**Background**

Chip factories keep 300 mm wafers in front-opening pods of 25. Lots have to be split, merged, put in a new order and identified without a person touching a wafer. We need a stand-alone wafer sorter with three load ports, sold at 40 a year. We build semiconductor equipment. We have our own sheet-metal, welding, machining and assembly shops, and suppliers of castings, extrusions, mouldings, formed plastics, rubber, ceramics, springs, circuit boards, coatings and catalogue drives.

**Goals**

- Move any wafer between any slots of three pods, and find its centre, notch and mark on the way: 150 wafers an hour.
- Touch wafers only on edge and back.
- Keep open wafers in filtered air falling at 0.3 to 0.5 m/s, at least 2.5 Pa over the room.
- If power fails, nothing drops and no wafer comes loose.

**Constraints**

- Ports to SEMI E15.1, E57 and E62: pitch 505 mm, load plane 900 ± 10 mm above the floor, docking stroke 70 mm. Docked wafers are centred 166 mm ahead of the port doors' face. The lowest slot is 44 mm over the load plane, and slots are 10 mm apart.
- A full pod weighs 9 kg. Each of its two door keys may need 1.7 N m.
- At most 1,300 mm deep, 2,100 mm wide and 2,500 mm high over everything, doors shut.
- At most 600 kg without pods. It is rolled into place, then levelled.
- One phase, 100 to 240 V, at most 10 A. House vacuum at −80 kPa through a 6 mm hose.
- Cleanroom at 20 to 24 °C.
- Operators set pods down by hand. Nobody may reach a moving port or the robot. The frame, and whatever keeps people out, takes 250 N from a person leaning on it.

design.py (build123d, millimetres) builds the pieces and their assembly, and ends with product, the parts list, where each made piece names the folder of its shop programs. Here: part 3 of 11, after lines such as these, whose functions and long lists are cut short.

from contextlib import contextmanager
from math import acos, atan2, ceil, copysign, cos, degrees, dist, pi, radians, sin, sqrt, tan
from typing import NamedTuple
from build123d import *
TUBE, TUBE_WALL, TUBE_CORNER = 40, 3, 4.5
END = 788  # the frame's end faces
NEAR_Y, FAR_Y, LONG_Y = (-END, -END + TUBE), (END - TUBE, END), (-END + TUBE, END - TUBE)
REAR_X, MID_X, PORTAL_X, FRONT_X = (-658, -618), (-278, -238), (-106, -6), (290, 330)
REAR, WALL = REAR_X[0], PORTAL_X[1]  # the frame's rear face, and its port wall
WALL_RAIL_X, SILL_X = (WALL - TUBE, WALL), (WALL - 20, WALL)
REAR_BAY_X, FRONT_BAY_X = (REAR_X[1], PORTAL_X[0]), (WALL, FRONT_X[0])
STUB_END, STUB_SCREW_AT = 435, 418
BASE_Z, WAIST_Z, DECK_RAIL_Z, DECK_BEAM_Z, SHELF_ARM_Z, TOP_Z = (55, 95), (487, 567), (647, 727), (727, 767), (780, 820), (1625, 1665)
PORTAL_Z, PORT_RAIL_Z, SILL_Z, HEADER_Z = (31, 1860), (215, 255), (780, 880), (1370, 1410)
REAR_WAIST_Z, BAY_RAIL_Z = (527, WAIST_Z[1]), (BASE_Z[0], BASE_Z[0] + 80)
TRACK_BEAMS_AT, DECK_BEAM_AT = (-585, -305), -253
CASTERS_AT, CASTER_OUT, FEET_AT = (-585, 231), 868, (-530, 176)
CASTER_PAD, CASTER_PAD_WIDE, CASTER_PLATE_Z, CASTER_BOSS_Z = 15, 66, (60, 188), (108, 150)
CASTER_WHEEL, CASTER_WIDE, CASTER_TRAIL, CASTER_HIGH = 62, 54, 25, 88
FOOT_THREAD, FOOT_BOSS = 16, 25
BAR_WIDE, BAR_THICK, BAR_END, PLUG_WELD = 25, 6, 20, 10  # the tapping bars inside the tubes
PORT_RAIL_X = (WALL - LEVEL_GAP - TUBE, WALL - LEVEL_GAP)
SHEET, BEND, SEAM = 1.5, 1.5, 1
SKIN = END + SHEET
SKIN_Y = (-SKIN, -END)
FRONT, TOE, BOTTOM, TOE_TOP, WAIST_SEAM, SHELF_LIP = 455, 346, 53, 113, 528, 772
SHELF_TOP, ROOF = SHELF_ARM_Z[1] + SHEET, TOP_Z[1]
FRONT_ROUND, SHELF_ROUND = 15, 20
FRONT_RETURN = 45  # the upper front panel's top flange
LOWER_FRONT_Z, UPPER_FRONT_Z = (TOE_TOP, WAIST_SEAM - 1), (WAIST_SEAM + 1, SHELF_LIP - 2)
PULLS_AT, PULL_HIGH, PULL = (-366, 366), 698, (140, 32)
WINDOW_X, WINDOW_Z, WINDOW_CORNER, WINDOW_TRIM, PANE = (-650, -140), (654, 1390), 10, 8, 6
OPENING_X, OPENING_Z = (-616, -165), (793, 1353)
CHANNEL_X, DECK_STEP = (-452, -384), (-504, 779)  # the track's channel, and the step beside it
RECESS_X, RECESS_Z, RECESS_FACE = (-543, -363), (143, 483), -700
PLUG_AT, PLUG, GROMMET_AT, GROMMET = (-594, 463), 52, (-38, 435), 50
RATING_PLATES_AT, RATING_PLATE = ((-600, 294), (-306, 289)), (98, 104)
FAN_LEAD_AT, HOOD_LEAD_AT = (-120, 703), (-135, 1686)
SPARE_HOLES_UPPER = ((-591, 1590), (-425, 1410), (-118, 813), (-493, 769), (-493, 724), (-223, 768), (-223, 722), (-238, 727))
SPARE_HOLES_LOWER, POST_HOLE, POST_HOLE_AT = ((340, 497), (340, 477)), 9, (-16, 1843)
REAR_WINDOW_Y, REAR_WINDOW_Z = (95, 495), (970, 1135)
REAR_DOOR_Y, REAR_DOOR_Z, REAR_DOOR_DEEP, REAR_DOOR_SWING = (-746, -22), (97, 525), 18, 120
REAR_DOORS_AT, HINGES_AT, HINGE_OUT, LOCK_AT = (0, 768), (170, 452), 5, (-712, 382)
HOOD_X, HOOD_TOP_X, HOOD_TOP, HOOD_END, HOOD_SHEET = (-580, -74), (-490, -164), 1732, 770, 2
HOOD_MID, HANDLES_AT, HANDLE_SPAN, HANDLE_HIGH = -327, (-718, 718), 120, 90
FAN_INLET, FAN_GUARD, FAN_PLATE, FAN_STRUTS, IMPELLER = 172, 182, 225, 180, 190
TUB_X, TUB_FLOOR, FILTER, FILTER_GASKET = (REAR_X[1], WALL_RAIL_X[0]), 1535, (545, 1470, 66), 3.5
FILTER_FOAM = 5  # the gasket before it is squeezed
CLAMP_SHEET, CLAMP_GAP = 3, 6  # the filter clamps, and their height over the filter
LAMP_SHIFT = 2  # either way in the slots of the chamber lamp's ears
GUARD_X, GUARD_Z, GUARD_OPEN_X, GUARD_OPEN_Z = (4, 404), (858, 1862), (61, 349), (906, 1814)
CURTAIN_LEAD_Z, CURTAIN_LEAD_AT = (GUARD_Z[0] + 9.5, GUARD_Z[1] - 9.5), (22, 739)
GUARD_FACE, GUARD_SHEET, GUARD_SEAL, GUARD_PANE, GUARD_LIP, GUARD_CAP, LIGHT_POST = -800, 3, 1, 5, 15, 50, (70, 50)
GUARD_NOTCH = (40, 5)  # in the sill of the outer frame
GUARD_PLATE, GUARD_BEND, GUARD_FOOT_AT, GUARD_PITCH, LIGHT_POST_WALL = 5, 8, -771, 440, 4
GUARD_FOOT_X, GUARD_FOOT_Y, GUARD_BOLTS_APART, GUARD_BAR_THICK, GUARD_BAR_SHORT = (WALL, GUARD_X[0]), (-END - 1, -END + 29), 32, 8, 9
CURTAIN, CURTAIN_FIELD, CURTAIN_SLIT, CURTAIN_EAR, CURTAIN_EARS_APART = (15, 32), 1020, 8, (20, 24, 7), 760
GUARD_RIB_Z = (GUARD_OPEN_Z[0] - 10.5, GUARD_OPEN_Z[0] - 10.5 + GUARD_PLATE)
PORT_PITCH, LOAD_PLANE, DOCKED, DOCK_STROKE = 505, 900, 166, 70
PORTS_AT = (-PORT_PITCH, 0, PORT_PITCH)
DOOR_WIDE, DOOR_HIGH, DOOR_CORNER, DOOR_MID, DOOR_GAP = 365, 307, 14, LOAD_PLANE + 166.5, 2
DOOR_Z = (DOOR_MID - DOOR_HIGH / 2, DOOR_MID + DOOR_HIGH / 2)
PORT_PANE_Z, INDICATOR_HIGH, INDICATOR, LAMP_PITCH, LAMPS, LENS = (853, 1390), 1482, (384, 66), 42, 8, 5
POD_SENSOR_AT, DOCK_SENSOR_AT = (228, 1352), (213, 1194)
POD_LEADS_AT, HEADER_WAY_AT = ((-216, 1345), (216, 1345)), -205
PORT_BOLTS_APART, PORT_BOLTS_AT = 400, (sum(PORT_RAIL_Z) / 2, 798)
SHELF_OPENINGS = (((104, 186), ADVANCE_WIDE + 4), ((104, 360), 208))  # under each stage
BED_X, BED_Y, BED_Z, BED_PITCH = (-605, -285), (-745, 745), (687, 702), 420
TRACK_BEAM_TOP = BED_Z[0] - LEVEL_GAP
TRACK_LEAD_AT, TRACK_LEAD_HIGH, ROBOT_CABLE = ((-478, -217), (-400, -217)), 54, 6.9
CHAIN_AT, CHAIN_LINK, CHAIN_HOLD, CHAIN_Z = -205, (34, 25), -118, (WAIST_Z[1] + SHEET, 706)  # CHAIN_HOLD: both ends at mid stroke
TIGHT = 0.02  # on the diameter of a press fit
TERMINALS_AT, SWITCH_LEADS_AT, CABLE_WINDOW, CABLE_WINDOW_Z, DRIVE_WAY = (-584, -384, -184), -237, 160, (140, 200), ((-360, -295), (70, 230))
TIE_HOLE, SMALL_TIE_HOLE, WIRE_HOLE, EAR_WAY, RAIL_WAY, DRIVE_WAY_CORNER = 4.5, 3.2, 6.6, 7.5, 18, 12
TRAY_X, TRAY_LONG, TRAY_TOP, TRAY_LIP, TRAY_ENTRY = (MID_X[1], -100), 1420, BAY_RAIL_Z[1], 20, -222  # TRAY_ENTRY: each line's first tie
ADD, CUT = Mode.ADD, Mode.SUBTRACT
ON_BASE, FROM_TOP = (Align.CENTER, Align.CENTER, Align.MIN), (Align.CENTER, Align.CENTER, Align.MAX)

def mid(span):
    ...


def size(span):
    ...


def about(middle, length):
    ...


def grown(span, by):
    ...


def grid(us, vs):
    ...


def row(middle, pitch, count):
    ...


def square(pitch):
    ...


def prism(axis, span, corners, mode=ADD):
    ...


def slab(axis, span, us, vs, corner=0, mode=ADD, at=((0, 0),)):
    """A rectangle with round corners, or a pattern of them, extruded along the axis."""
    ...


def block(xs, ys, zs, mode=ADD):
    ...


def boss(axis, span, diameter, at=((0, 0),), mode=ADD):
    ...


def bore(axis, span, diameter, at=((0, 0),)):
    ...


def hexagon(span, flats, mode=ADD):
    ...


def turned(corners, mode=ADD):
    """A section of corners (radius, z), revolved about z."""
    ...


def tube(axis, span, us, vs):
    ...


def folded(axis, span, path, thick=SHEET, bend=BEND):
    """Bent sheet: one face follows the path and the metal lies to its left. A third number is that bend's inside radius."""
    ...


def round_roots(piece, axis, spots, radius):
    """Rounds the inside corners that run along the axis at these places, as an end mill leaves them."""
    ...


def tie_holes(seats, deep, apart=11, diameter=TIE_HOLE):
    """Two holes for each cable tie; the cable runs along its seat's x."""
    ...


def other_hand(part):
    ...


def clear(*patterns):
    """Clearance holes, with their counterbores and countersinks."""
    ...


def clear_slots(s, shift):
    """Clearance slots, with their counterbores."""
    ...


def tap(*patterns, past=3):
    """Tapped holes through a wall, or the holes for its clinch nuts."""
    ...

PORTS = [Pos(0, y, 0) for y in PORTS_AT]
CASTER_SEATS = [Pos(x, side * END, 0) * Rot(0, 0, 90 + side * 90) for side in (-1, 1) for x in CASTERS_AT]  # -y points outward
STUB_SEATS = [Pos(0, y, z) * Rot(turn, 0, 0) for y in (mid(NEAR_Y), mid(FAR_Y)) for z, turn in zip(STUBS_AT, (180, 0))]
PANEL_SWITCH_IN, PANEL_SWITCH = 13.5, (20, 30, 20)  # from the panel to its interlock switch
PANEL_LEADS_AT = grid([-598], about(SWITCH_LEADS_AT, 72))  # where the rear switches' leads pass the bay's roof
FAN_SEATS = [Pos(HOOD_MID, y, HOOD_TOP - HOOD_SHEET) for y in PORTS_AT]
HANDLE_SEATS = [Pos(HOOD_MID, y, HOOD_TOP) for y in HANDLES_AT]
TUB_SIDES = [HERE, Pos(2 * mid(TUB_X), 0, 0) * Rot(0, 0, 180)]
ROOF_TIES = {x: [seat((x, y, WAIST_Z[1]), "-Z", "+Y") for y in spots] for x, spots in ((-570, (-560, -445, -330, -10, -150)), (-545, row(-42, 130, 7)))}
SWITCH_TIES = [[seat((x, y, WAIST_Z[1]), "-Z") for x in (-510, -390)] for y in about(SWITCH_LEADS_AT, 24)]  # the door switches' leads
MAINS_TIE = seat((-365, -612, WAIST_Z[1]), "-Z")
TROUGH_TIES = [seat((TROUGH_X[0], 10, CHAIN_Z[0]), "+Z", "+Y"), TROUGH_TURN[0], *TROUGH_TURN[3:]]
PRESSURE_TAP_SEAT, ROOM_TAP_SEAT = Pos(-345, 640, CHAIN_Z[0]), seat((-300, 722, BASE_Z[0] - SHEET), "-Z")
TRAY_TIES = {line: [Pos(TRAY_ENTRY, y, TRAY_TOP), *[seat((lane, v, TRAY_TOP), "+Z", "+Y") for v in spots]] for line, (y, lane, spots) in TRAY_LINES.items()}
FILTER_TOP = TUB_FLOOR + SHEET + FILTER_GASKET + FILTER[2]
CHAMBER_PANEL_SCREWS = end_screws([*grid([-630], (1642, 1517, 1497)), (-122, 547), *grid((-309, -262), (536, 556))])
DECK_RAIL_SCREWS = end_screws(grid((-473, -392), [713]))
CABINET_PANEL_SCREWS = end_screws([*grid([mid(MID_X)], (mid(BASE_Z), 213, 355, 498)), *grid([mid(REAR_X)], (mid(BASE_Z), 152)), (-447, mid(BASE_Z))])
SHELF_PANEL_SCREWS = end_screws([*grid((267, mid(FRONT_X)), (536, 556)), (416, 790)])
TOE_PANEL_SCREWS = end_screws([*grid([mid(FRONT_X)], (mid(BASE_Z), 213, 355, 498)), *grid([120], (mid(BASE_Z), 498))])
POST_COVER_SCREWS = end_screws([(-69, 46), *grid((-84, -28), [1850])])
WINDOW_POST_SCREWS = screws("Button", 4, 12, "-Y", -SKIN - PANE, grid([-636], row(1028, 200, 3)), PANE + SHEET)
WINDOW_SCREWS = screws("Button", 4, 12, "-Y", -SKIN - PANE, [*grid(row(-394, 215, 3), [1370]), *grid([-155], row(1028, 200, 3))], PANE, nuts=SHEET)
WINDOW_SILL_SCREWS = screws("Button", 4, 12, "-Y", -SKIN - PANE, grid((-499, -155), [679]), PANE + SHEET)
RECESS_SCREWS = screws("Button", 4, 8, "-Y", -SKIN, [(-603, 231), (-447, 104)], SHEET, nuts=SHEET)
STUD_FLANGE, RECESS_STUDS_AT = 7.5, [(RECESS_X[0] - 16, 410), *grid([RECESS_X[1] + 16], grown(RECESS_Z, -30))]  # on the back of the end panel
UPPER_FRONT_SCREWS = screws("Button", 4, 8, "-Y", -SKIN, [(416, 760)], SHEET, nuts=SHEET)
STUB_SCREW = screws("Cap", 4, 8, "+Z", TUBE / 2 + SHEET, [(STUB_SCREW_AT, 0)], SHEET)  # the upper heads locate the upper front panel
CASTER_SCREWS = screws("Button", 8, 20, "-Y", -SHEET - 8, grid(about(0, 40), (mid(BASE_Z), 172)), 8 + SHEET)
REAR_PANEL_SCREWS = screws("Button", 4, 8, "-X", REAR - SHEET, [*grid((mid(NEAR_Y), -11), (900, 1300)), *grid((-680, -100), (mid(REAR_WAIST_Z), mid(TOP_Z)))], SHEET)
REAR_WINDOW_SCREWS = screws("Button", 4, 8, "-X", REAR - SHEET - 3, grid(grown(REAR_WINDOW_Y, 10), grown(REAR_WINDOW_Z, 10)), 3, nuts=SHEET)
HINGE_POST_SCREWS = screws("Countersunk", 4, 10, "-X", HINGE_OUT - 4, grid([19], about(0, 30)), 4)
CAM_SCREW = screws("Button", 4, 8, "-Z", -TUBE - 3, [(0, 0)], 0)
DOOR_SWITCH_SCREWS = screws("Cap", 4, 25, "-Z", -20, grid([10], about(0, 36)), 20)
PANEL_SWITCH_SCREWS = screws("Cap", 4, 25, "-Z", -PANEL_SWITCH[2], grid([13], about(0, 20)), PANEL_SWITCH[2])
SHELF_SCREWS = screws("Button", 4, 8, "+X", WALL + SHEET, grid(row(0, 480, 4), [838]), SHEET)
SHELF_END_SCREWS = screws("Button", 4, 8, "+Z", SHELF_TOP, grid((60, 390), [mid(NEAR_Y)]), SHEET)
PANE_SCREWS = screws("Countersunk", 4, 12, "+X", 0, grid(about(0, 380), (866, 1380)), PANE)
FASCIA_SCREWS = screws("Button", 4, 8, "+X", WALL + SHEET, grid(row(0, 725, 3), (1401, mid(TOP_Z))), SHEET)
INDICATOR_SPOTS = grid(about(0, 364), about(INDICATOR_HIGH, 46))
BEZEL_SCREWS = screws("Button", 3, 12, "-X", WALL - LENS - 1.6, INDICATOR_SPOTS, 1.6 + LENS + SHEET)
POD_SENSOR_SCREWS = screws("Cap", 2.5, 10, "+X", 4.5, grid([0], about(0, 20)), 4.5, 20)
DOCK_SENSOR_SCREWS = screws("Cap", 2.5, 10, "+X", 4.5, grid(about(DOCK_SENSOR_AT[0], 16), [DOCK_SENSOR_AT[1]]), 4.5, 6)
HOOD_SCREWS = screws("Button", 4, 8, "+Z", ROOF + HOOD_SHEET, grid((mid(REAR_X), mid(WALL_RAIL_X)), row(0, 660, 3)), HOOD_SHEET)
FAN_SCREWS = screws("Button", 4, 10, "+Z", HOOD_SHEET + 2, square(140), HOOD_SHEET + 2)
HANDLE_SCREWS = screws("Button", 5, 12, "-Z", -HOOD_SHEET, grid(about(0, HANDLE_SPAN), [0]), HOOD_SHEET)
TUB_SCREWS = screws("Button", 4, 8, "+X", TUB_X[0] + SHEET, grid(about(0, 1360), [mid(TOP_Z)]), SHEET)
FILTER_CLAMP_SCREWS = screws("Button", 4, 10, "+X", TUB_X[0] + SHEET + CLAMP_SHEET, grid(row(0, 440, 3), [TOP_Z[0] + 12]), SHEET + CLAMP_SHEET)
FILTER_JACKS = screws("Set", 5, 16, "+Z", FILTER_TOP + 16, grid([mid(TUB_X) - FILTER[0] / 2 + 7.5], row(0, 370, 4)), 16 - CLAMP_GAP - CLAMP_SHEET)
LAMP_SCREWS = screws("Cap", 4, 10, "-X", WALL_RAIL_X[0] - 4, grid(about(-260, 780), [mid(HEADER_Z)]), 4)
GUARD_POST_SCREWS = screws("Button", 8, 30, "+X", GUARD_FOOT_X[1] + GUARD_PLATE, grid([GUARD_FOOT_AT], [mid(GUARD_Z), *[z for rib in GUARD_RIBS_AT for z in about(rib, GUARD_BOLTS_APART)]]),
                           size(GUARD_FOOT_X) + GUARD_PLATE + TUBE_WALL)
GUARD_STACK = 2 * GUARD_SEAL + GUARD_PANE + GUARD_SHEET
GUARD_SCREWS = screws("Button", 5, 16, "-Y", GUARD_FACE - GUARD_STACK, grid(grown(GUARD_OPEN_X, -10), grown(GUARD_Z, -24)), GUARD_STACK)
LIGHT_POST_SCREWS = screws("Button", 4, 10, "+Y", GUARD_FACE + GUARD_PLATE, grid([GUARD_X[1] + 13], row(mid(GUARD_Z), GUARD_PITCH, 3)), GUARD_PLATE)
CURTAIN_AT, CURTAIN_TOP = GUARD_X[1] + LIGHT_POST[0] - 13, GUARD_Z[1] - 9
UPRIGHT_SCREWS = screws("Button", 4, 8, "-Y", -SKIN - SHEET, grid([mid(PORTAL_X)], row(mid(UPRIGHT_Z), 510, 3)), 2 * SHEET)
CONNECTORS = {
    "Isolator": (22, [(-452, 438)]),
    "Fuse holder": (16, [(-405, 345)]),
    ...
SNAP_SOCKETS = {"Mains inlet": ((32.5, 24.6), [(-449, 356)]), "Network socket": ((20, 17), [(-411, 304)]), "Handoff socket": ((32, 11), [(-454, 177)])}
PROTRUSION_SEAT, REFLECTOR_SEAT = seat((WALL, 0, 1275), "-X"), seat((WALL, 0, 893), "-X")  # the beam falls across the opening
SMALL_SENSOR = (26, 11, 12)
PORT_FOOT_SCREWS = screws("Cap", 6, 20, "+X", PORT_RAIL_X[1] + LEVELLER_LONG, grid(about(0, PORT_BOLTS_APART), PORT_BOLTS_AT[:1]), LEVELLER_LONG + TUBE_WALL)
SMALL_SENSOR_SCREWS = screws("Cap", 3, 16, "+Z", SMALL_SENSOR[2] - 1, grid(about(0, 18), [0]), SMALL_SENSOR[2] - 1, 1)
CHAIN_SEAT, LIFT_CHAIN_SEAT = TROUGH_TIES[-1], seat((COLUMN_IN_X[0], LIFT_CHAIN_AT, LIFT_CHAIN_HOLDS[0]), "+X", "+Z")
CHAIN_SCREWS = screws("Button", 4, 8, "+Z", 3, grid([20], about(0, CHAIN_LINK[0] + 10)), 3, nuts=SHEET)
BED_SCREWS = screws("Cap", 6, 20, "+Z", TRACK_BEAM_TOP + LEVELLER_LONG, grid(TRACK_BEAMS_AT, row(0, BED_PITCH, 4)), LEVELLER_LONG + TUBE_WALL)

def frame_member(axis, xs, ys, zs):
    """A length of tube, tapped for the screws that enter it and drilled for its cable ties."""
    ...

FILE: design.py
def make_far_shelf_arm():
    return frame_member("X", (WALL, STUB_END), FAR_Y, SHELF_ARM_Z)


def make_top_end_rail():
    return frame_member("X", REAR_BAY_X, NEAR_Y, TOP_Z)


def make_rear_base_rail():
    return frame_member("Y", REAR_X, LONG_Y, BASE_Z)


def make_bay_rail():
    return frame_member("Y", MID_X, LONG_Y, BAY_RAIL_Z)


def make_rear_waist_rail():
    return frame_member("Y", REAR_X, LONG_Y, REAR_WAIST_Z)


def make_track_beam():
    return frame_member("Y", about(TRACK_BEAMS_AT[0], TUBE), LONG_Y, (TRACK_BEAM_TOP - TUBE, TRACK_BEAM_TOP))


def make_rear_deck_beam():
    return frame_member("Y", REAR_X, LONG_Y, DECK_BEAM_Z)


def make_front_deck_beam():
    return frame_member("Y", about(DECK_BEAM_AT, TUBE), grown(LONG_Y, 30), DECK_BEAM_Z)


def make_rear_top_rail():
    return frame_member("Y", REAR_X, LONG_Y, TOP_Z)


def make_front_top_rail():
    return frame_member("Y", WALL_RAIL_X, LONG_Y, TOP_Z)


def make_port_rail():
    return frame_member("Y", PORT_RAIL_X, LONG_Y, PORT_RAIL_Z)


def make_sill():
    return frame_member("Y", SILL_X, LONG_Y, SILL_Z)


def make_header():
    with BuildPart() as piece:
        add(frame_member("Y", WALL_RAIL_X, LONG_Y, HEADER_Z))
        bore("Z", HEADER_Z, 14, [(mid(WALL_RAIL_X), y + HEADER_WAY_AT) for y in PORTS_AT])  # the indicators' wires
    return piece.part


def make_port_bar():
    back, level = PORT_RAIL_X[1] - TUBE_WALL, PORT_BOLTS_AT[0]
    with BuildPart() as piece:
        block((back - BAR_THICK, back), about(0, 2 * PORT_PITCH + PORT_BOLTS_APART + 2 * BAR_END), about(level, BAR_WIDE))
        tap(PORT_FOOT_SCREWS.at(*PORTS))
    return piece.part


def make_track_bar():
    top = TRACK_BEAM_TOP - TUBE_WALL
    with BuildPart() as piece:
        block(about(TRACK_BEAMS_AT[0], BAR_WIDE), about(0, 3 * BED_PITCH + 2 * BAR_END), (top - BAR_THICK, top))
        tap(BED_SCREWS)
    return piece.part


def make_guard_bar():
    back = WALL - TUBE_WALL
    with BuildPart() as piece:
        block((back - GUARD_BAR_THICK, back), about(GUARD_FOOT_AT, BAR_WIDE), grown(GUARD_Z, -GUARD_BAR_SHORT))
        tap(GUARD_POST_SCREWS)
    return piece.part


def make_stub():
    with BuildPart() as piece:
        tube("X", (FRONT_X[1], STUB_END), about(0, TUBE), about(0, TUBE))
        tap(STUB_SCREW)
    return piece.part


def make_caster_pad():
    with BuildPart() as piece:
        block(about(0, CASTER_PAD_WIDE), (0, CASTER_PAD), (BASE_Z[0], CASTER_PLATE_Z[1]))
        tap(CASTER_SCREWS, past=6)
    return piece.part


def make_foot_boss():
    with BuildPart() as piece:
        boss("Z", grown(BASE_Z, 3), FOOT_BOSS - 0.1)
        bore("Z", grown(BASE_Z, 3), FOOT_THREAD)
    return piece.part


def make_levelling_foot():
    with BuildPart() as piece:
        turned([(0, 0), (25, 0), (25, 6, 2), (11, 16), (0, 16)])
        hexagon((16, 26), 19)
        boss("Z", (26, 110), FOOT_THREAD)
    return piece.part


def tube_cap(long, wide, corner, wall):
    """The ribs that grip the tube are left off."""
    with BuildPart() as piece:
        slab("Z", (0, 2), about(0, long), about(0, wide), corner)
        slab("Z", (-5, 0), about(0, long - 2 * wall), about(0, wide - 2 * wall), corner - wall)
    return piece.part


def make_post_cap():
    return tube_cap(size(PORTAL_X), TUBE, TUBE_CORNER, TUBE_WALL)


def make_caster_bracket():
    """Bolted through the end panel; the caster's stem screws through its boss."""
    out = CASTER_OUT - END
    with BuildPart() as piece:
        slab("Y", (-SHEET - 8, -SHEET), about(0, CASTER_PAD_WIDE), CASTER_PLATE_Z, 4)
        prism("Z", CASTER_BOSS_Z, [(-28, -SHEET), (-28, -out - 26, 20), (28, -out - 26, 20), (28, -SHEET)])
        round_roots(piece, "X", grid([-SHEET - 8], CASTER_BOSS_Z), 10)
        bore("Z", CASTER_BOSS_Z, FOOT_THREAD, [(0, -out)])
        clear(CASTER_SCREWS)
    return piece.part


def make_caster_stem():
    with BuildPart() as piece:
        turned([(0, CASTER_HIGH - 12), (15, CASTER_HIGH - 12), (15, CASTER_HIGH - 9.1), (9.9, CASTER_HIGH - 9.1), (9.9, CASTER_HIGH), (30, CASTER_HIGH), (30, CASTER_HIGH + 7, 4), (0, CASTER_HIGH + 7)])
        hexagon((CASTER_HIGH + 7, CASTER_BOSS_Z[0] - 2), 24)
        boss("Z", (CASTER_BOSS_Z[0] - 2, 190), FOOT_THREAD)
        hexagon((190, 205), 11)
    return piece.part


def make_caster_fork():
    axle = (CASTER_TRAIL, CASTER_WHEEL / 2)
    with BuildPart() as piece:
        prism("Y", about(0, CASTER_WIDE + 12), [(-36, CASTER_HIGH, 4), (-36, 70, 6), (CASTER_TRAIL - 6, 17, 10), (CASTER_TRAIL + 15, 17, 10), (CASTER_TRAIL + 15, CASTER_HIGH, 8)])
        block((-40, 50), about(0, CASTER_WIDE + 4), (0, CASTER_HIGH - 9), CUT)
        boss("Y", about(0, CASTER_WIDE + 12), 12, [axle])
        for side in (-1, 1):
            boss("Y", about(side * (CASTER_WIDE / 2 + 9), 6), 19, [axle])
        bore("Z", (CASTER_HIGH - 9, CASTER_HIGH), 20)
    return piece.part


def make_caster_wheel():
    half = CASTER_WIDE / 2
    with BuildPart() as piece:
        turned([(6.05, -half - 1.9), (12, -half - 1.9), (12, -half), (CASTER_WHEEL / 2, -half, 7), (CASTER_WHEEL / 2, half, 7), (12, half), (12, half + 1.9), (6.05, half + 1.9)])
    return piece.part


# ================================================================ skin
REAR_PANEL_X, FRONT_PANEL_EDGE = (REAR - SHEET, PORTAL_X[0] - 2 - SEAM), WALL + SEAM


def chamber_panel():
    low, (left, right), (sill, top) = WAIST_SEAM + SEAM / 2, OPENING_X, OPENING_Z
    edge, stiffened = REAR_PANEL_X[1], (DECK_RAIL_Z[1] + 10, TOP_Z[0] - 10)
    with BuildPart() as piece:
        slab("Y", SKIN_Y, REAR_PANEL_X, (low, ROOF + HOOD_SHEET))
        slab("Y", SKIN_Y, (edge - 4, edge), grown(stiffened, 2), mode=CUT)
        folded("Z", stiffened, [(edge - 10, -SKIN), (edge, -SKIN), (edge, -SKIN + 22)])
        prism("Y", SKIN_Y, [(left, top), (left, sill), (DECK_STEP[0], sill), DECK_STEP, (CHANNEL_X[0], DECK_STEP[1]), (CHANNEL_X[0], DECK_RAIL_Z[1]),
                            (CHANNEL_X[1], DECK_RAIL_Z[1]), (CHANNEL_X[1], sill), (right, sill), (right, top)], CUT)
        bore("Y", SKIN_Y, 5, SPARE_HOLES_UPPER)
        clear(CHAMBER_PANEL_SCREWS, DECK_RAIL_SCREWS, WINDOW_POST_SCREWS, WINDOW_SILL_SCREWS)
        tap(WINDOW_SCREWS)
    return piece.part


def make_near_chamber_panel():
    with BuildPart() as piece:
        add(chamber_panel())
        bore("Y", SKIN_Y, 12, [FAN_LEAD_AT])
    return piece.part


def make_far_chamber_panel():
    return other_hand(chamber_panel())


def make_far_cabinet_panel():
    with BuildPart() as piece:
        slab("Y", SKIN_Y, REAR_PANEL_X, (BOTTOM, WAIST_SEAM - SEAM / 2), 1)
        clear(CABINET_PANEL_SCREWS, CASTER_SCREWS.at(CASTER_SEATS[0]))
    return piece.part


def make_near_cabinet_panel():
    with BuildPart() as piece:
        add(make_far_cabinet_panel())
        slab("Y", SKIN_Y, RECESS_X, RECESS_Z, 2, CUT)
        bore("Y", SKIN_Y, PLUG - 8, [PLUG_AT])
        clear(RECESS_SCREWS)
    return piece.part


def make_shelf_end_panel():
    low = WAIST_SEAM + SEAM / 2
    with BuildPart() as piece:
        prism("Y", SKIN_Y, [(FRONT_PANEL_EDGE, low), (FRONT, low, FRONT_ROUND), (FRONT, SHELF_TOP, SHELF_ROUND), (FRONT_PANEL_EDGE, SHELF_TOP)])
        clear(SHELF_PANEL_SCREWS, UPPER_FRONT_SCREWS)
    return piece.part


def make_toe_panel():
    high = WAIST_SEAM - SEAM / 2
    with BuildPart() as piece:
        prism("Y", SKIN_Y, [(FRONT_PANEL_EDGE, BOTTOM), (TOE, BOTTOM, 2), (TOE, TOE_TOP, 2), (FRONT, TOE_TOP, FRONT_ROUND), (FRONT, high, FRONT_ROUND), (FRONT_PANEL_EDGE, high)])
        bore("Y", SKIN_Y, 5, SPARE_HOLES_LOWER)
        clear(TOE_PANEL_SCREWS, CASTER_SCREWS.at(CASTER_SEATS[1]))
    return piece.part


def make_far_post_cover():
    with BuildPart() as piece:
        slab("Y", SKIN_Y, (REAR_PANEL_X[1] + SEAM, WALL), (PORTAL_Z[0], GUARD_Z[1]), 1)
        bore("Y", SKIN_Y, POST_HOLE, [POST_HOLE_AT])
        clear(POST_COVER_SCREWS)
    return piece.part


def make_near_post_cover():
    with BuildPart() as piece:
        add(make_far_post_cover())
        bore("Y", SKIN_Y, GROMMET - 8, [GROMMET_AT])
        clear(UPRIGHT_SCREWS)
    return piece.part


def make_end_window():
    with BuildPart() as piece:
        slab("Y", (-SKIN - PANE, -SKIN), WINDOW_X, WINDOW_Z, WINDOW_CORNER)
        clear(WINDOW_SCREWS, WINDOW_POST_SCREWS, WINDOW_SILL_SCREWS, DECK_RAIL_SCREWS._replace(sunk=PANE))
    return piece.part


def make_window_trim():
    """It covers the pane's edge and seals it to the panel."""
    face = -SKIN - PANE
    with BuildPart() as piece:
        for span, out, mode in (((face - 1, -SKIN), 1, ADD), ((face, -SKIN), 0, CUT), ((face - 1, face), -WINDOW_TRIM, CUT)):
            slab("Y", span, grown(WINDOW_X, out), grown(WINDOW_Z, out), WINDOW_CORNER + out, mode)
    return piece.part


def make_rating_plate():
    with BuildPart() as piece:
        slab("Z", (0, 0.5), about(0, RATING_PLATE[0]), about(0, RATING_PLATE[1]), 2)
    return piece.part


def hole_plug(head, hole):
    """A moulded plug whose skirt snaps behind the sheet."""
    r = hole / 2
    with BuildPart() as piece:
        turned([(0, 2), (head / 2 - 1, 1.5), (head / 2, 0), (r, 0), (r, -SHEET), (r + 0.5, -SHEET), (r - 0.4, -7), (r - 1.2, -7), (r - 1.2, 0), (0, 0)])
        block(about(0, hole + 2), about(0, 3), (-7, 0), CUT)
        block(about(0, 3), about(0, hole + 2), (-7, 0), CUT)
    return piece.part


def make_large_plug():
    return hole_plug(PLUG, PLUG - 8)


def make_small_plug():
    return hole_plug(20, 16)


def grommet(outer, hole, inner, wall=SHEET):
    with BuildPart() as piece:
        turned([(inner / 2, 3), (outer / 2, 3, 1.5), (outer / 2, 0), (hole / 2, 0), (hole / 2, -wall), (hole / 2 + 0.7, -wall), (hole / 2 - 0.5, -wall - 3.5), (inner / 2, -wall - 3.5)])
    return piece.part


def make_large_grommet():
    return grommet(GROMMET, GROMMET - 8, 28)


def make_small_grommet():
    return grommet(17, 12, 8)


def make_rail_grommet():
    """The fans' lead enters the deck rail by it."""
    return grommet(23, RAIL_WAY, 14, TUBE_WALL)


def make_relief_grommet():
    """It grips the track motor's cable."""
    return grommet(17, 12, ROBOT_CABLE)


def cable_bush(hole, inside, long):
    with BuildPart() as piece:
        turned([(inside / 2, 0.6, 0.5), (hole / 2 + 1, 0.6), (hole / 2 + 1, 0), (hole / 2 + TIGHT, 0), (hole / 2 + TIGHT, -long), (inside / 2, -long, 0.5)])
    return piece.part


def cable_clip(lead, high):
    """y runs along the cable."""
    with BuildPart() as piece:
        slab("Z", (0, 1.5), about(0, 15), about(0, 15), 2)
        boss("Y", about(0, 8), lead + 2.4, [(0, high)])
        bore("Y", about(0, 8), lead, [(0, high)])
        block(about(0, 0.45 * lead), about(0, 8), (high, 10), CUT)
    return piece.part


def make_connector_panel():
    """A stainless pan behind the end panel: its floor faces outward. Two screws and three studs hold it on three sides."""
    (left, right), (low, high), back = grown(RECESS_X, SHEET), grown(RECESS_Z, SHEET), RECESS_FACE + SHEET
    relief = SHEET + BEND
    with BuildPart() as piece:
        folded("Z", (low + relief, high - relief), [(right + 26, -END + SHEET), (right, -END + SHEET), (right, back), (left, back), (left, -END + SHEET), (left - 68, -END + SHEET)])
        block((left - 70, left + SHEET), (-END, -END + 12), (low, CASTER_PLATE_Z[1] + 12), CUT)
        block((left - 70, left + SHEET), (-END, -END + 12), (PLUG_AT[1] - 35, high), CUT)
        folded("X", (left + relief, right - relief), [(-END + SHEET, BASE_Z[1] + 1), (-END + SHEET, low), (back, low), (back, high), (-END, high)])
        for screwed, spots in CONNECTORS.values():
            bore("Y", (RECESS_FACE, back), screwed + 0.3, spots)
        for (wide, tall), spots in SNAP_SOCKETS.values():
            slab("Y", (RECESS_FACE, back), about(0, wide), about(0, tall), 0.5, CUT, spots)
        tap(RECESS_SCREWS)
        bore("Y", (-END, -END + SHEET), STUD_FLANGE + 1, RECESS_STUDS_AT)
    return piece.part


def make_weld_stud():
    with BuildPart() as piece:
        boss("Z", (0, 0.8), STUD_FLANGE)
        boss("Z", (0.8, 12), 6)
    return piece.part


def make_flange_nut():
    with BuildPart() as piece:
        boss("Z", (0, 1.1), 14.2)
        hexagon((1.1, 6), 10)
        bore("Z", (0, 6), 6)
    return piece.part


def make_lower_front_panel():
    """Its lower lip closes the toe space against the frame."""
    (low, high), inside, lip = LOWER_FRONT_Z, FRONT_ROUND - SHEET, FRONT_X[1] + SEAM + SHEET
    with BuildPart() as piece:
        folded("Y", about(0, 2 * END - 1), [(lip, mid(BASE_Z)), (lip, low), (FRONT, low, inside), (FRONT, high, inside), (400, high)])
        clear(STUB_SCREW.at(*STUB_SEATS))
    return piece.part


def make_upper_front_panel():
    """It slides round two screw heads of the panel below, and is screwed through both end panels.
    Its top edge is turned in: 250 N on the middle bend it by 3, at 110 MPa."""
    (low, high), inside = UPPER_FRONT_Z, FRONT_ROUND - SHEET
    tab = (high - 42, high - 4)
    with BuildPart() as piece:
        folded("Y", about(0, 2 * END - 1), [(400, low), (FRONT, low, inside), (FRONT, high), (FRONT - FRONT_RETURN, high)])
        slab("X", (FRONT - FRONT_RETURN, FRONT), about(0, 2 * TUBE + 10), (tab[1], high), mode=CUT, at=grid((-END, END), [0]))
        slab("X", (FRONT - SHEET, FRONT), about(0, 8), (tab[0] - 2, high), mode=CUT, at=grid((-END, END), [0]))
        folded("Z", (tab[0], high), [(404, -END), (FRONT, -END), (FRONT, LONG_Y[0] + 3)])
        folded("Z", (tab[0], high), [(FRONT, LONG_Y[1] - 3), (FRONT, END), (404, END)])
        slab("X", (FRONT - SHEET, FRONT), about(0, PULL[0] - 8), about(PULL_HIGH, PULL[1] - 6), 2, CUT, grid(PULLS_AT, [0]))
        slab("Z", (low, low + SHEET), (390, STUB_SCREW_AT + 4), about(0, 8), 3.5, CUT, grid([0], (mid(NEAR_Y), mid(FAR_Y))))
        tap(UPPER_FRONT_SCREWS, UPPER_FRONT_SCREWS.far())
    return piece.part


def make_pull():
    long, high = PULL[0] - 8, PULL[1] - 6
    with BuildPart() as piece:
        slab("Z", (0, 2), about(0, PULL[0]), about(0, PULL[1]), 3)
        slab("Z", (-20, 0), about(0, long), about(0, high), 2)
        prism("X", about(0, 90), [(-high / 2 - 0.5, -SHEET), (-high / 2, -7), (high / 2, -7), (high / 2 + 0.5, -SHEET)])
        slab("Z", (-18.5, 2), about(0, long - 3), about(0, high - 3), 2, CUT)
    return piece.part


def make_shelf():
    under = SHELF_TOP - SHEET
    with BuildPart() as piece:
        folded("Y", about(0, 2 * END - 1), [(WALL, PORT_PANE_Z[0] - 1), (WALL, under), (FRONT - SHEET, under, SHELF_ROUND - SHEET), (FRONT - SHEET, SHELF_LIP)])
        for xs, wide in SHELF_OPENINGS:
            slab("Z", (under, SHELF_TOP), xs, about(0, wide), 4, CUT, grid([0], PORTS_AT))
        bore("Z", (under, SHELF_TOP), 12, grid([CURTAIN_LEAD_AT[0]], about(0, 2 * CURTAIN_LEAD_AT[1])))
        clear(SHELF_SCREWS, SHELF_END_SCREWS, SHELF_END_SCREWS.far())
    return piece.part

def make_port_pane():
    with BuildPart() as piece:
        slab("X", (WALL, 0), about(0, PORT_PITCH - 1), PORT_PANE_Z, 2)
        slab("X", (WALL, 0), about(0, DOOR_WIDE + 2 * DOOR_GAP), grown(DOOR_Z, DOOR_GAP), DOOR_CORNER + DOOR_GAP, CUT)
        bore("X", (WALL, 0), 8, [DOCK_SENSOR_AT, *POD_LEADS_AT])
        clear(PANE_SCREWS)
        tap(SMALL_SENSOR_SCREWS.at(PROTRUSION_SEAT), DOCK_SENSOR_SCREWS, POD_SENSOR_SCREWS.at(*[Pos(0, side * POD_SENSOR_AT[0], POD_SENSOR_AT[1]) for side in (-1, 1)]))
    return piece.part


def make_small_sensor():
    long, wide, high = SMALL_SENSOR
    with BuildPart() as piece:
        slab("Z", (0, high), about(0, long), about(0, wide), 1)
        clear(SMALL_SENSOR_SCREWS)
    return piece.part


def make_reflector():
    with BuildPart() as piece:
        slab("Z", (0, SMALL_SENSOR[2]), about(0, 20), about(0, 12), 1)
    return piece.part


def make_pod_sensor():
    with BuildPart() as piece:
        slab("X", (0, 24), about(0, 36), about(0, 42), 4)
        slab("X", (0, 16), about(0, 28), (-56, -18), 4)
        clear(POD_SENSOR_SCREWS)
    return piece.part


def make_dock_sensor():
    with BuildPart() as piece:
        slab("X", (0, 10), about(DOCK_SENSOR_AT[0], 28), about(DOCK_SENSOR_AT[1], 14), 2)
        clear(DOCK_SENSOR_SCREWS)
    return piece.part


def make_fascia():
    face = (WALL, WALL + SHEET)
    with BuildPart() as piece:
        slab("X", face, about(0, 3 * PORT_PITCH - 1), (PORT_PANE_Z[1] + SEAM, ROOF + HOOD_SHEET), 1)
        slab("X", face, about(0, 342), about(INDICATOR_HIGH, 34), 2, CUT, grid(PORTS_AT, [0]))
        clear(FASCIA_SCREWS, BEZEL_SCREWS.at(*PORTS))
    return piece.part


def make_indicator_bezel():
    face = (WALL + SHEET, WALL + SHEET + 4)
    with BuildPart() as piece:
        slab("X", face, about(0, INDICATOR[0]), about(INDICATOR_HIGH, INDICATOR[1]), 3)
        slab("X", face, about(0, 28), about(INDICATOR_HIGH, 16), 3.5, CUT, grid(row(0, LAMP_PITCH, LAMPS), [0]))
        tap(BEZEL_SCREWS)
    return piece.part


def make_indicator_lens():
    """Opal; its rim keeps the board's lamps off the pane."""
    with BuildPart() as piece:
        slab("X", (WALL - LENS, WALL), about(0, 376), about(INDICATOR_HIGH, 58), 2)
        slab("X", (WALL - LENS, WALL - 2), about(0, 348), about(INDICATOR_HIGH, 48), 5, CUT)
        clear(BEZEL_SCREWS)
    return piece.part


def make_indicator_board():
    with BuildPart() as piece:
        slab("Z", (0, 1.6), about(0, 376), about(0, 58), 2)
        bore("Z", (0, 1.6), 3.2, [(y, z - INDICATOR_HIGH) for y, z in INDICATOR_SPOTS])
    return piece.part


def make_floor():
    """The downflow leaves through its slots: 1,200 m3/h through 0.16 m2 keep the chamber about 7 Pa over the room."""
    level = (BASE_Z[0] - SHEET, BASE_Z[0])
    with BuildPart() as piece:
        slab("Z", level, (REAR + 4, FRONT_X[1] - 4), grown(LONG_Y, -2), 2)
        slab("Z", level, about(0, 150), about(0, 10), 4, CUT, grid(row(25, 168, 3), row(0, 44, 32)))
        slab("Z", level, about(-450, 150), about(0, 10), 4, CUT, grid([0], row(0, 120, 10)))
        pin_holes([ROOM_TAP_SEAT], 12, SHEET)
    return piece.part


def make_bay_roof():
    """Its front edge is the trough of the track's chain."""
    level, lip = (WAIST_Z[1], WAIST_Z[1] + SHEET), CHAIN_AT + 32
    with BuildPart() as piece:
        folded("Y", grown(LONG_Y, -2), [(REAR + 4, level[0]), (lip, level[0]), (lip, level[0] + 25)])
        slab("Z", level, about(-450, 150), about(0, 6), 2.5, CUT, grid([0], row(0, 120, 10)))  # a share of the downflow cools the bay
        slab("Z", level, *DRIVE_WAY, DRIVE_WAY_CORNER, CUT)
        pin_holes([PRESSURE_TAP_SEAT], 12, SHEET)
        bore("Z", level, 12, PANEL_LEADS_AT)
        tie_holes([MAINS_TIE, *TROUGH_TIES, *[at for lane in (*ROOF_TIES.values(), *SWITCH_TIES) for at in lane]], SHEET)
        tap(CHAIN_SCREWS.at(CHAIN_SEAT))
    return piece.part


def make_cable_tray():
    """Ahead of the bay's windows; each field line is tied down in a lane of its own."""
    (rear, front), low = TRAY_X, TRAY_TOP - TRAY_LIP
    with BuildPart() as piece:
        folded("Y", about(0, TRAY_LONG), [(front, low), (front, TRAY_TOP), (rear, TRAY_TOP), (rear, low)])
        tie_holes([at for line in TRAY_TIES.values() for at in line], SHEET)
    return piece.part


def make_edge_guard():
    """It lines the opening by which the robot's cables leave the bay; its lips grip the sheet."""
    level = (WAIST_Z[1], WAIST_Z[1] + SHEET)
    with BuildPart() as piece:
        for span, out, mode in ((grown(level, 1), 4, ADD), (grown(level, -0.2), 4, CUT), (level, 0, ADD), (grown(level, 1), -1, CUT)):
            slab("Z", span, *(grown(side, out) for side in DRIVE_WAY), DRIVE_WAY_CORNER + out, mode)
    return piece.part


def make_pressure_tap():
    """Its side holes take the static pressure of the chamber, or under the floor that of the room."""
    with BuildPart() as piece:
        add(grommet(17, 12, 4))
        turned([(2, 3), (4, 3), (4, 25, 2), (0, 25), (0, 22), (2, 22)])
        bore("X", about(0, 8), 1.5, [(0, 18)])
    return piece.part


def make_near_rear_panel():
    with BuildPart() as piece:
        slab("X", (REAR - SHEET, REAR), (-END + SEAM / 2, -SEAM / 2), (WAIST_SEAM + SEAM / 2, ROOF + HOOD_SHEET), 1)
        clear(REAR_PANEL_SCREWS)
    return piece.part


def make_far_rear_panel():
    with BuildPart() as piece:
        add(other_hand(make_near_rear_panel()))
        slab("X", (REAR - SHEET, REAR), REAR_WINDOW_Y, REAR_WINDOW_Z, 4, CUT)
        tap(REAR_WINDOW_SCREWS)
    return piece.part


def make_rear_window():
    with BuildPart() as piece:
        slab("X", (REAR - SHEET - 3, REAR - SHEET), grown(REAR_WINDOW_Y, 20), grown(REAR_WINDOW_Z, 20), 8)
        clear(REAR_WINDOW_SCREWS)
    return piece.part


def make_rear_door():
    (near, far), (low, high), back, relief = REAR_DOOR_Y, REAR_DOOR_Z, REAR + REAR_DOOR_DEEP, SHEET + BEND
    with BuildPart() as piece:
        folded("Z", grown(REAR_DOOR_Z, -relief), [(back, far), (REAR, far), (REAR, near), (back, near)])
        folded("Y", grown(REAR_DOOR_Y, -relief), [(back, high), (REAR, high), (REAR, low), (back, low)])
        bore("X", (REAR, REAR + SHEET), 22.3, [LOCK_AT])
    return piece.part


def make_hinge_post_leaf():
    """z is the pin. The lug beside the knuckle stops the open door."""
    face, swing = HINGE_OUT - 4, radians(REAR_DOOR_SWING)
    lands = [(face * cos(swing) - reach * sin(swing), -face * sin(swing) - reach * cos(swing)) for reach in (6, 12)]
    with BuildPart() as piece:
        block((face, HINGE_OUT), (0, 27), about(0, 50))
        boss("Z", about(0, 50), 9.6)
        bore("Z", about(0, 20.2), 13)
        boss("Z", about(0, 50), 4.9)
        prism("Z", about(0, 16), [*lands, (face, 13), (face, 7)])
        clear(HINGE_POST_SCREWS)
    return piece.part


def make_hinge_door_leaf():
    face = HINGE_OUT - 4
    with BuildPart() as piece:
        block((face, HINGE_OUT), (-27, -5.5), about(0, 50))
        block((face, HINGE_OUT - 0.2), (-6, 0), about(0, 20))
        boss("Z", about(0, 20), 9.6)
        bore("Z", about(0, 20), 5)
    return piece.part


def make_lock_housing():
    """The two pegs on its tail end the cam's quarter turn."""
    with BuildPart() as piece:
        turned([(7, 4), (12.5, 4), (14, 0), (11, 0), (11, -TUBE), (7, -TUBE)])
        boss("Z", (-TUBE - 3, -TUBE), 2, [(-7.5, -6), (6, 7.5)])
    return piece.part


def make_lock_barrel():
    with BuildPart() as piece:
        turned([(0, 5.5), (9, 5.5), (9, 4.05), (6.95, 4.05), (6.95, -TUBE - 0.05), (0, -TUBE - 0.05)])
        block(about(0, 7), about(0, 7), (-TUBE - 2.8, -TUBE))
        block(about(0, 2), about(0, 8), (-20, 5.5), CUT)
        tap(CAM_SCREW, past=1)
    return piece.part


def make_lock_cam():
    level = (-TUBE - 3, -TUBE - 0.05)
    with BuildPart() as piece:
        boss("Z", level, 16)
        slab("Z", level, (-48, 0), about(0, 10), 3)
        block(about(0, 7), about(0, 7), level, CUT)
    return piece.part


def make_door_key():
    with BuildPart() as piece:
        block(about(0, 2), about(0, 8), (-20, 16))
        slab("X", about(0, 2), about(0, 20), (14, 44), 8)
        slab("X", about(0, 2), (0, 34), (35, 45), 4)  # its twin hangs from the bow
    return piece.part


def make_door_switch():
    with BuildPart() as piece:
        slab("Z", (-20, 0), (0, 20), about(0, 50), 2)
        clear(DOOR_SWITCH_SCREWS)
    return piece.part


def make_door_magnet():
    with BuildPart() as piece:
        slab("X", (SHEET - REAR_DOOR_DEEP, -3), about(0, 50), (-24, -6), 2)
    return piece.part


def make_panel_switch():
    deep, wide, high = PANEL_SWITCH
    with BuildPart() as piece:
        slab("Z", (-high, 0), (0, deep), about(0, wide), 2)
        clear(PANEL_SWITCH_SCREWS)
    return piece.part


def make_panel_magnet():
    with BuildPart() as piece:
        slab("X", (-PANEL_SWITCH_IN, -3), about(0, PANEL_SWITCH[1]), (-23, -11), 2)
    return piece.part


def make_earth_stud():
    """The ring terminal lies between its flange and its nut. Frame, doors, hood and connector panel have earth wires; the other panels are earthed by their screws, on bare seats."""
    with BuildPart() as piece:
        boss("Z", (0, 1), 13)
        boss("Z", (1, 12), 5)
        boss("Z", (2, 3), 10)
        hexagon((3, 7), 8)
    return piece.part


# ================================================================ fan and filter unit
HOOD_SLOPE = HOOD_X[1] - HOOD_TOP_X[1], HOOD_TOP - HOOD_SHEET - ROOF  # run and rise
HOOD_NOTCH = PORTAL_X[0] - 2
HOOD_NOTCH_AT = HOOD_NOTCH, ROOF + (HOOD_X[1] - HOOD_NOTCH) * HOOD_SLOPE[1] / HOOD_SLOPE[0]


def make_hood():
    under, (run, rise), (x, z) = HOOD_TOP - HOOD_SHEET, HOOD_SLOPE, HOOD_NOTCH_AT
    with BuildPart() as piece:
        folded("Y", about(0, 2 * HOOD_END), [(REAR + 1, ROOF), (HOOD_X[0], ROOF), (HOOD_TOP_X[0], under), (HOOD_TOP_X[1], under), (HOOD_X[1], ROOF), (WALL - 1, ROOF)], HOOD_SHEET, HOOD_SHEET)
        for ys in (NEAR_Y, FAR_Y):  # clear of the portal posts
            prism("Y", grown(ys, 1), [(x, z), (x + rise, z + run), (WALL, z), (WALL, ROOF), (x, ROOF)], CUT)
        bore("Z", (under, HOOD_TOP), FAN_INLET, grid([HOOD_MID], PORTS_AT))
        clear(HOOD_SCREWS, FAN_SCREWS.at(*FAN_SEATS), HANDLE_SCREWS.at(*HANDLE_SEATS))
    return piece.part


def make_far_hood_end():
    under = HOOD_TOP - HOOD_SHEET
    with BuildPart() as piece:
        prism("Y", about(0, HOOD_SHEET), [(HOOD_X[0], ROOF), (HOOD_NOTCH, ROOF), HOOD_NOTCH_AT, (HOOD_TOP_X[1], under, HOOD_SHEET), (HOOD_TOP_X[0], under, HOOD_SHEET)])
    return piece.part


def make_near_hood_end():
    with BuildPart() as piece:
        add(make_far_hood_end())
        bore("Y", about(0, HOOD_SHEET), 12, [HOOD_LEAD_AT])
    return piece.part


def make_handle():
    half, top = HANDLE_SPAN / 2, HANDLE_HIGH - 5
    with BuildPart() as piece:
        with BuildLine(Plane.XZ):
            FilletPolyline((-half, 0), (-half, top), (half, top), (half, 0), radius=16)
        with BuildSketch():
            with Locations((-half, 0)):
                Circle(5)
        sweep()
        tap(HANDLE_SCREWS, past=1)
    return piece.part


def make_fan_guard():
    """Gaps of 6, over 10 from the impeller (ISO 13857)."""
    level = (HOOD_SHEET, HOOD_SHEET + 2)
    with BuildPart() as piece:
        with BuildSketch(Plane.XY.offset(level[0])):
            for diameter in range(FAN_GUARD, 30, -16):
                Circle(diameter / 2)
                Circle(diameter / 2 - 2, mode=CUT)
            Circle(14)
            for turn in (45, 135):
                Rectangle(198, 3, rotation=turn)
            with Locations(*square(140)):
                Circle(5)
        extrude(amount=size(level))
        clear(FAN_SCREWS)
    return piece.part


def make_fan_case():
    """Inlet plate and nozzle, four struts, back plate, stator and terminal box."""
    with BuildPart() as piece:
        slab("Z", (-5, 0), about(0, FAN_PLATE), about(0, FAN_PLATE), 12)
        bore("Z", (-5, 0), 160)
        turned([(81, 0), (66, -12), (64, -12), (78, 0)])
        boss("Z", (-82, -5), 10, square(FAN_STRUTS))
        for turn in (45, 135):
            with Locations(Pos(0, 0, -84) * Rot(0, 0, turn)):
                Box(266, 22, 4, align=ON_BASE)
        boss("Z", (-84, -78), 90)
        boss("Z", (-78, -45), 60)
        slab("Z", (-32, -5), (FAN_PLATE / 2 - 14, FAN_PLATE / 2 + 16), about(0, 50), 3)
        tap(FAN_SCREWS)
    return piece.part


def make_fan_impeller():
    with BuildPart() as piece:
        turned([(30.1, -77.9), (IMPELLER / 2, -77.9), (IMPELLER / 2, -75), (36, -75), (36, -40, 5), (0, -40), (0, -44.9), (30.1, -44.9)])
        turned([(69, -11), (69, -22), (IMPELLER / 2, -22), (IMPELLER / 2, -20), (71, -20), (71, -11)])
        with BuildSketch(Plane.XY.offset(-75)):
            with PolarLocations(74, 7):
                Rectangle(54, 2, rotation=55)
        extrude(amount=53)
    return piece.part


def make_filter_tub():
    """It hangs in the top frame; with the hood it is the plenum."""
    (rear, front), (near, far), relief = TUB_X, grown(LONG_Y, -0.5), SHEET + BEND
    with BuildPart() as piece:
        folded("Y", (near + relief, far - relief), [(rear, ROOF - 1), (rear, TUB_FLOOR), (front, TUB_FLOOR), (front, ROOF - 1)])
        folded("X", grown(TUB_X, -relief), [(near, ROOF - 1), (near, TUB_FLOOR), (far, TUB_FLOOR), (far, ROOF - 1)])
        slab("Z", (TUB_FLOOR, TUB_FLOOR + SHEET), about(mid(TUB_X), FILTER[0] - 30), about(0, FILTER[1] - 30), 4, CUT)
        clear(TUB_SCREWS.at(*TUB_SIDES), FILTER_CLAMP_SCREWS.at(*TUB_SIDES))
    return piece.part


def make_tub_sealant():
    """It runs between the tub's rim and the frame, and down the tub's four corners, so that no air passes the filter by."""
    rim, ys, corner = (ROOF - 1, ROOF), grown(LONG_Y, -0.5), SHEET + BEND
    with BuildPart() as piece:
        block(grown(TUB_X, 2), LONG_Y, rim)
        block(REAR_BAY_X, grown(LONG_Y, 2), rim)
        block(grown(TUB_X, -SHEET), grown(ys, -SHEET), rim, CUT)
        slab("Z", (TUB_FLOOR, ROOF), about(0, corner), about(0, corner), at=grid(grown(TUB_X, -corner / 2), grown(ys, -corner / 2)))
    return piece.part


def make_filter_gasket():
    """Drawn free: the clamps squeeze it by 30%."""
    level = (0, FILTER_FOAM)
    with BuildPart() as piece:
        slab("Z", level, about(0, FILTER[0]), about(0, FILTER[1]))
        slab("Z", level, about(0, FILTER[0] - 26), about(0, FILTER[1] - 26), mode=CUT)
    return piece.part


def make_filter():
    wide, long, thick = FILTER
    with BuildPart() as piece:
        slab("Z", (0, thick), about(0, wide), about(0, long))
        for face in ((0, 6), (thick - 6, thick)):
            slab("Z", face, about(0, wide - 30), about(0, long - 30), mode=CUT)
    return piece.part


def make_filter_clamp():
    """Its four jack screws press the filter's rim down on the gasket, with 250 N each at 0.3 N m, and take up the foam's set."""
    wall, foot = TUB_X[0] + SHEET, FILTER_TOP + CLAMP_GAP
    with BuildPart() as piece:
        folded("Y", about(0, 1200), [(wall, TOP_Z[0] + 36), (wall, foot), (wall + 28, foot)], CLAMP_SHEET, CLAMP_SHEET)
        clear(FILTER_CLAMP_SCREWS)
        tap(FILTER_JACKS)
    return piece.part


def make_chamber_lamp():
    back = WALL_RAIL_X[0]
    with BuildPart() as piece:
        block((back - 4, back), about(-260, 800), about(mid(HEADER_Z), 24))
        slab("Y", about(-260, 760), (back - 18, back - 1), about(mid(HEADER_Z), 24), 6)
        clear_slots(LAMP_SCREWS, LAMP_SHIFT)
    return piece.part


# ================================================================ port guards
GUARD_PANE_Y = (GUARD_FACE - GUARD_SEAL - GUARD_PANE, GUARD_FACE - GUARD_SEAL)
LIGHT_POST_X, LIGHT_POST_Y, LIGHT_POST_CORNER = (GUARD_X[1], GUARD_X[1] + LIGHT_POST[0]), (GUARD_FACE - LIGHT_POST[1], GUARD_FACE), 8
LIGHT_POST_SLOTS = [(about(CURTAIN_AT, CURTAIN_SLIT), grown(GUARD_Z, 4), 3.2, LIGHT_POST_WALL + 1), *[(about(GUARD_X[1], 40), about(z, 7), 3.2, LIGHT_POST_CORNER) for z in CURTAIN_LEAD_Z]]  # beams, lead


def make_guard_foot():
    """250 N across the light post ask 10 kN at its toe. The two screws beside either rib are preloaded to 11 kN each and yield at 16."""
    with BuildPart() as piece:
        block(GUARD_FOOT_X, GUARD_FOOT_Y, GUARD_Z)
        clear(GUARD_POST_SCREWS)
    return piece.part


def make_guard_inner_frame():
    """Its flange is welded to the foot along both edges; with its two ribs it carries the light post."""
    level = (GUARD_FACE, GUARD_FACE + GUARD_PLATE)
    with BuildPart() as piece:
        folded("Z", GUARD_Z, [(GUARD_X[0], GUARD_FOOT_Y[1]), (GUARD_X[0], GUARD_FACE), (GUARD_X[1] + 23, GUARD_FACE)], GUARD_PLATE, GUARD_BEND)
        slab("Y", level, GUARD_OPEN_X, GUARD_OPEN_Z, 2, CUT)
        slab("Y", level, (29, 53), about(0, 6), 2.5, CUT, grid([0], CURTAIN_LEAD_Z))
        clear(GUARD_POST_SCREWS, LIGHT_POST_SCREWS)
        tap(GUARD_SCREWS)
    return piece.part


def make_guard_rib():
    """Welded on edge under and over the opening, and to the flange: 250 N across the light post move it by about 2, at 110 MPa at most."""
    foot, face, deep = GUARD_X[0] + GUARD_PLATE, GUARD_FACE + GUARD_PLATE, GUARD_FOOT_Y[1]
    with BuildPart() as piece:
        prism("Z", GUARD_RIB_Z, [(foot, deep), (foot, face + GUARD_BEND), (foot + GUARD_BEND, face), (GUARD_X[1], face), (GUARD_X[1], face + 10, 6), (GUARD_OPEN_X[0], deep, 20)])
    return piece.part


def make_guard_cap():
    with BuildPart() as piece:
        slab("Z", (0, 2), about(0, GUARD_CAP), about(0, GUARD_STACK + GUARD_PLATE), 2)
    return piece.part


def make_guard_outer_frame():
    level = (GUARD_FACE - GUARD_STACK, GUARD_FACE - GUARD_STACK + GUARD_SHEET)
    with BuildPart() as piece:
        slab("Y", level, grown(GUARD_X, -0.5), GUARD_Z, 2)
        slab("Y", level, GUARD_OPEN_X, GUARD_OPEN_Z, 2, CUT)
        slab("Y", level, about(mid(GUARD_OPEN_X), GUARD_NOTCH[0]), about(GUARD_OPEN_Z[0], 2 * GUARD_NOTCH[1]), 3, CUT)
        clear(GUARD_SCREWS)
    return piece.part


def make_guard_pane():
    """It stops short of the frames' ends, which leaves a channel for the light curtain's lead."""
    with BuildPart() as piece:
        slab("Y", GUARD_PANE_Y, grown(GUARD_X, -1), grown(GUARD_Z, -12), 2)
        clear(GUARD_SCREWS)
    return piece.part


def make_guard_seal():
    """It beds the pane; both its sides are open to the room, so it needs no squeeze."""
    level = (GUARD_FACE - GUARD_SEAL, GUARD_FACE)
    with BuildPart() as piece:
        slab("Y", level, grown(GUARD_OPEN_X, 10), grown(GUARD_Z, -12), 2)
        slab("Y", level, grown(GUARD_OPEN_X, -GUARD_LIP), grown(GUARD_OPEN_Z, -GUARD_LIP), 2, CUT)
        clear(GUARD_SCREWS)
    return piece.part
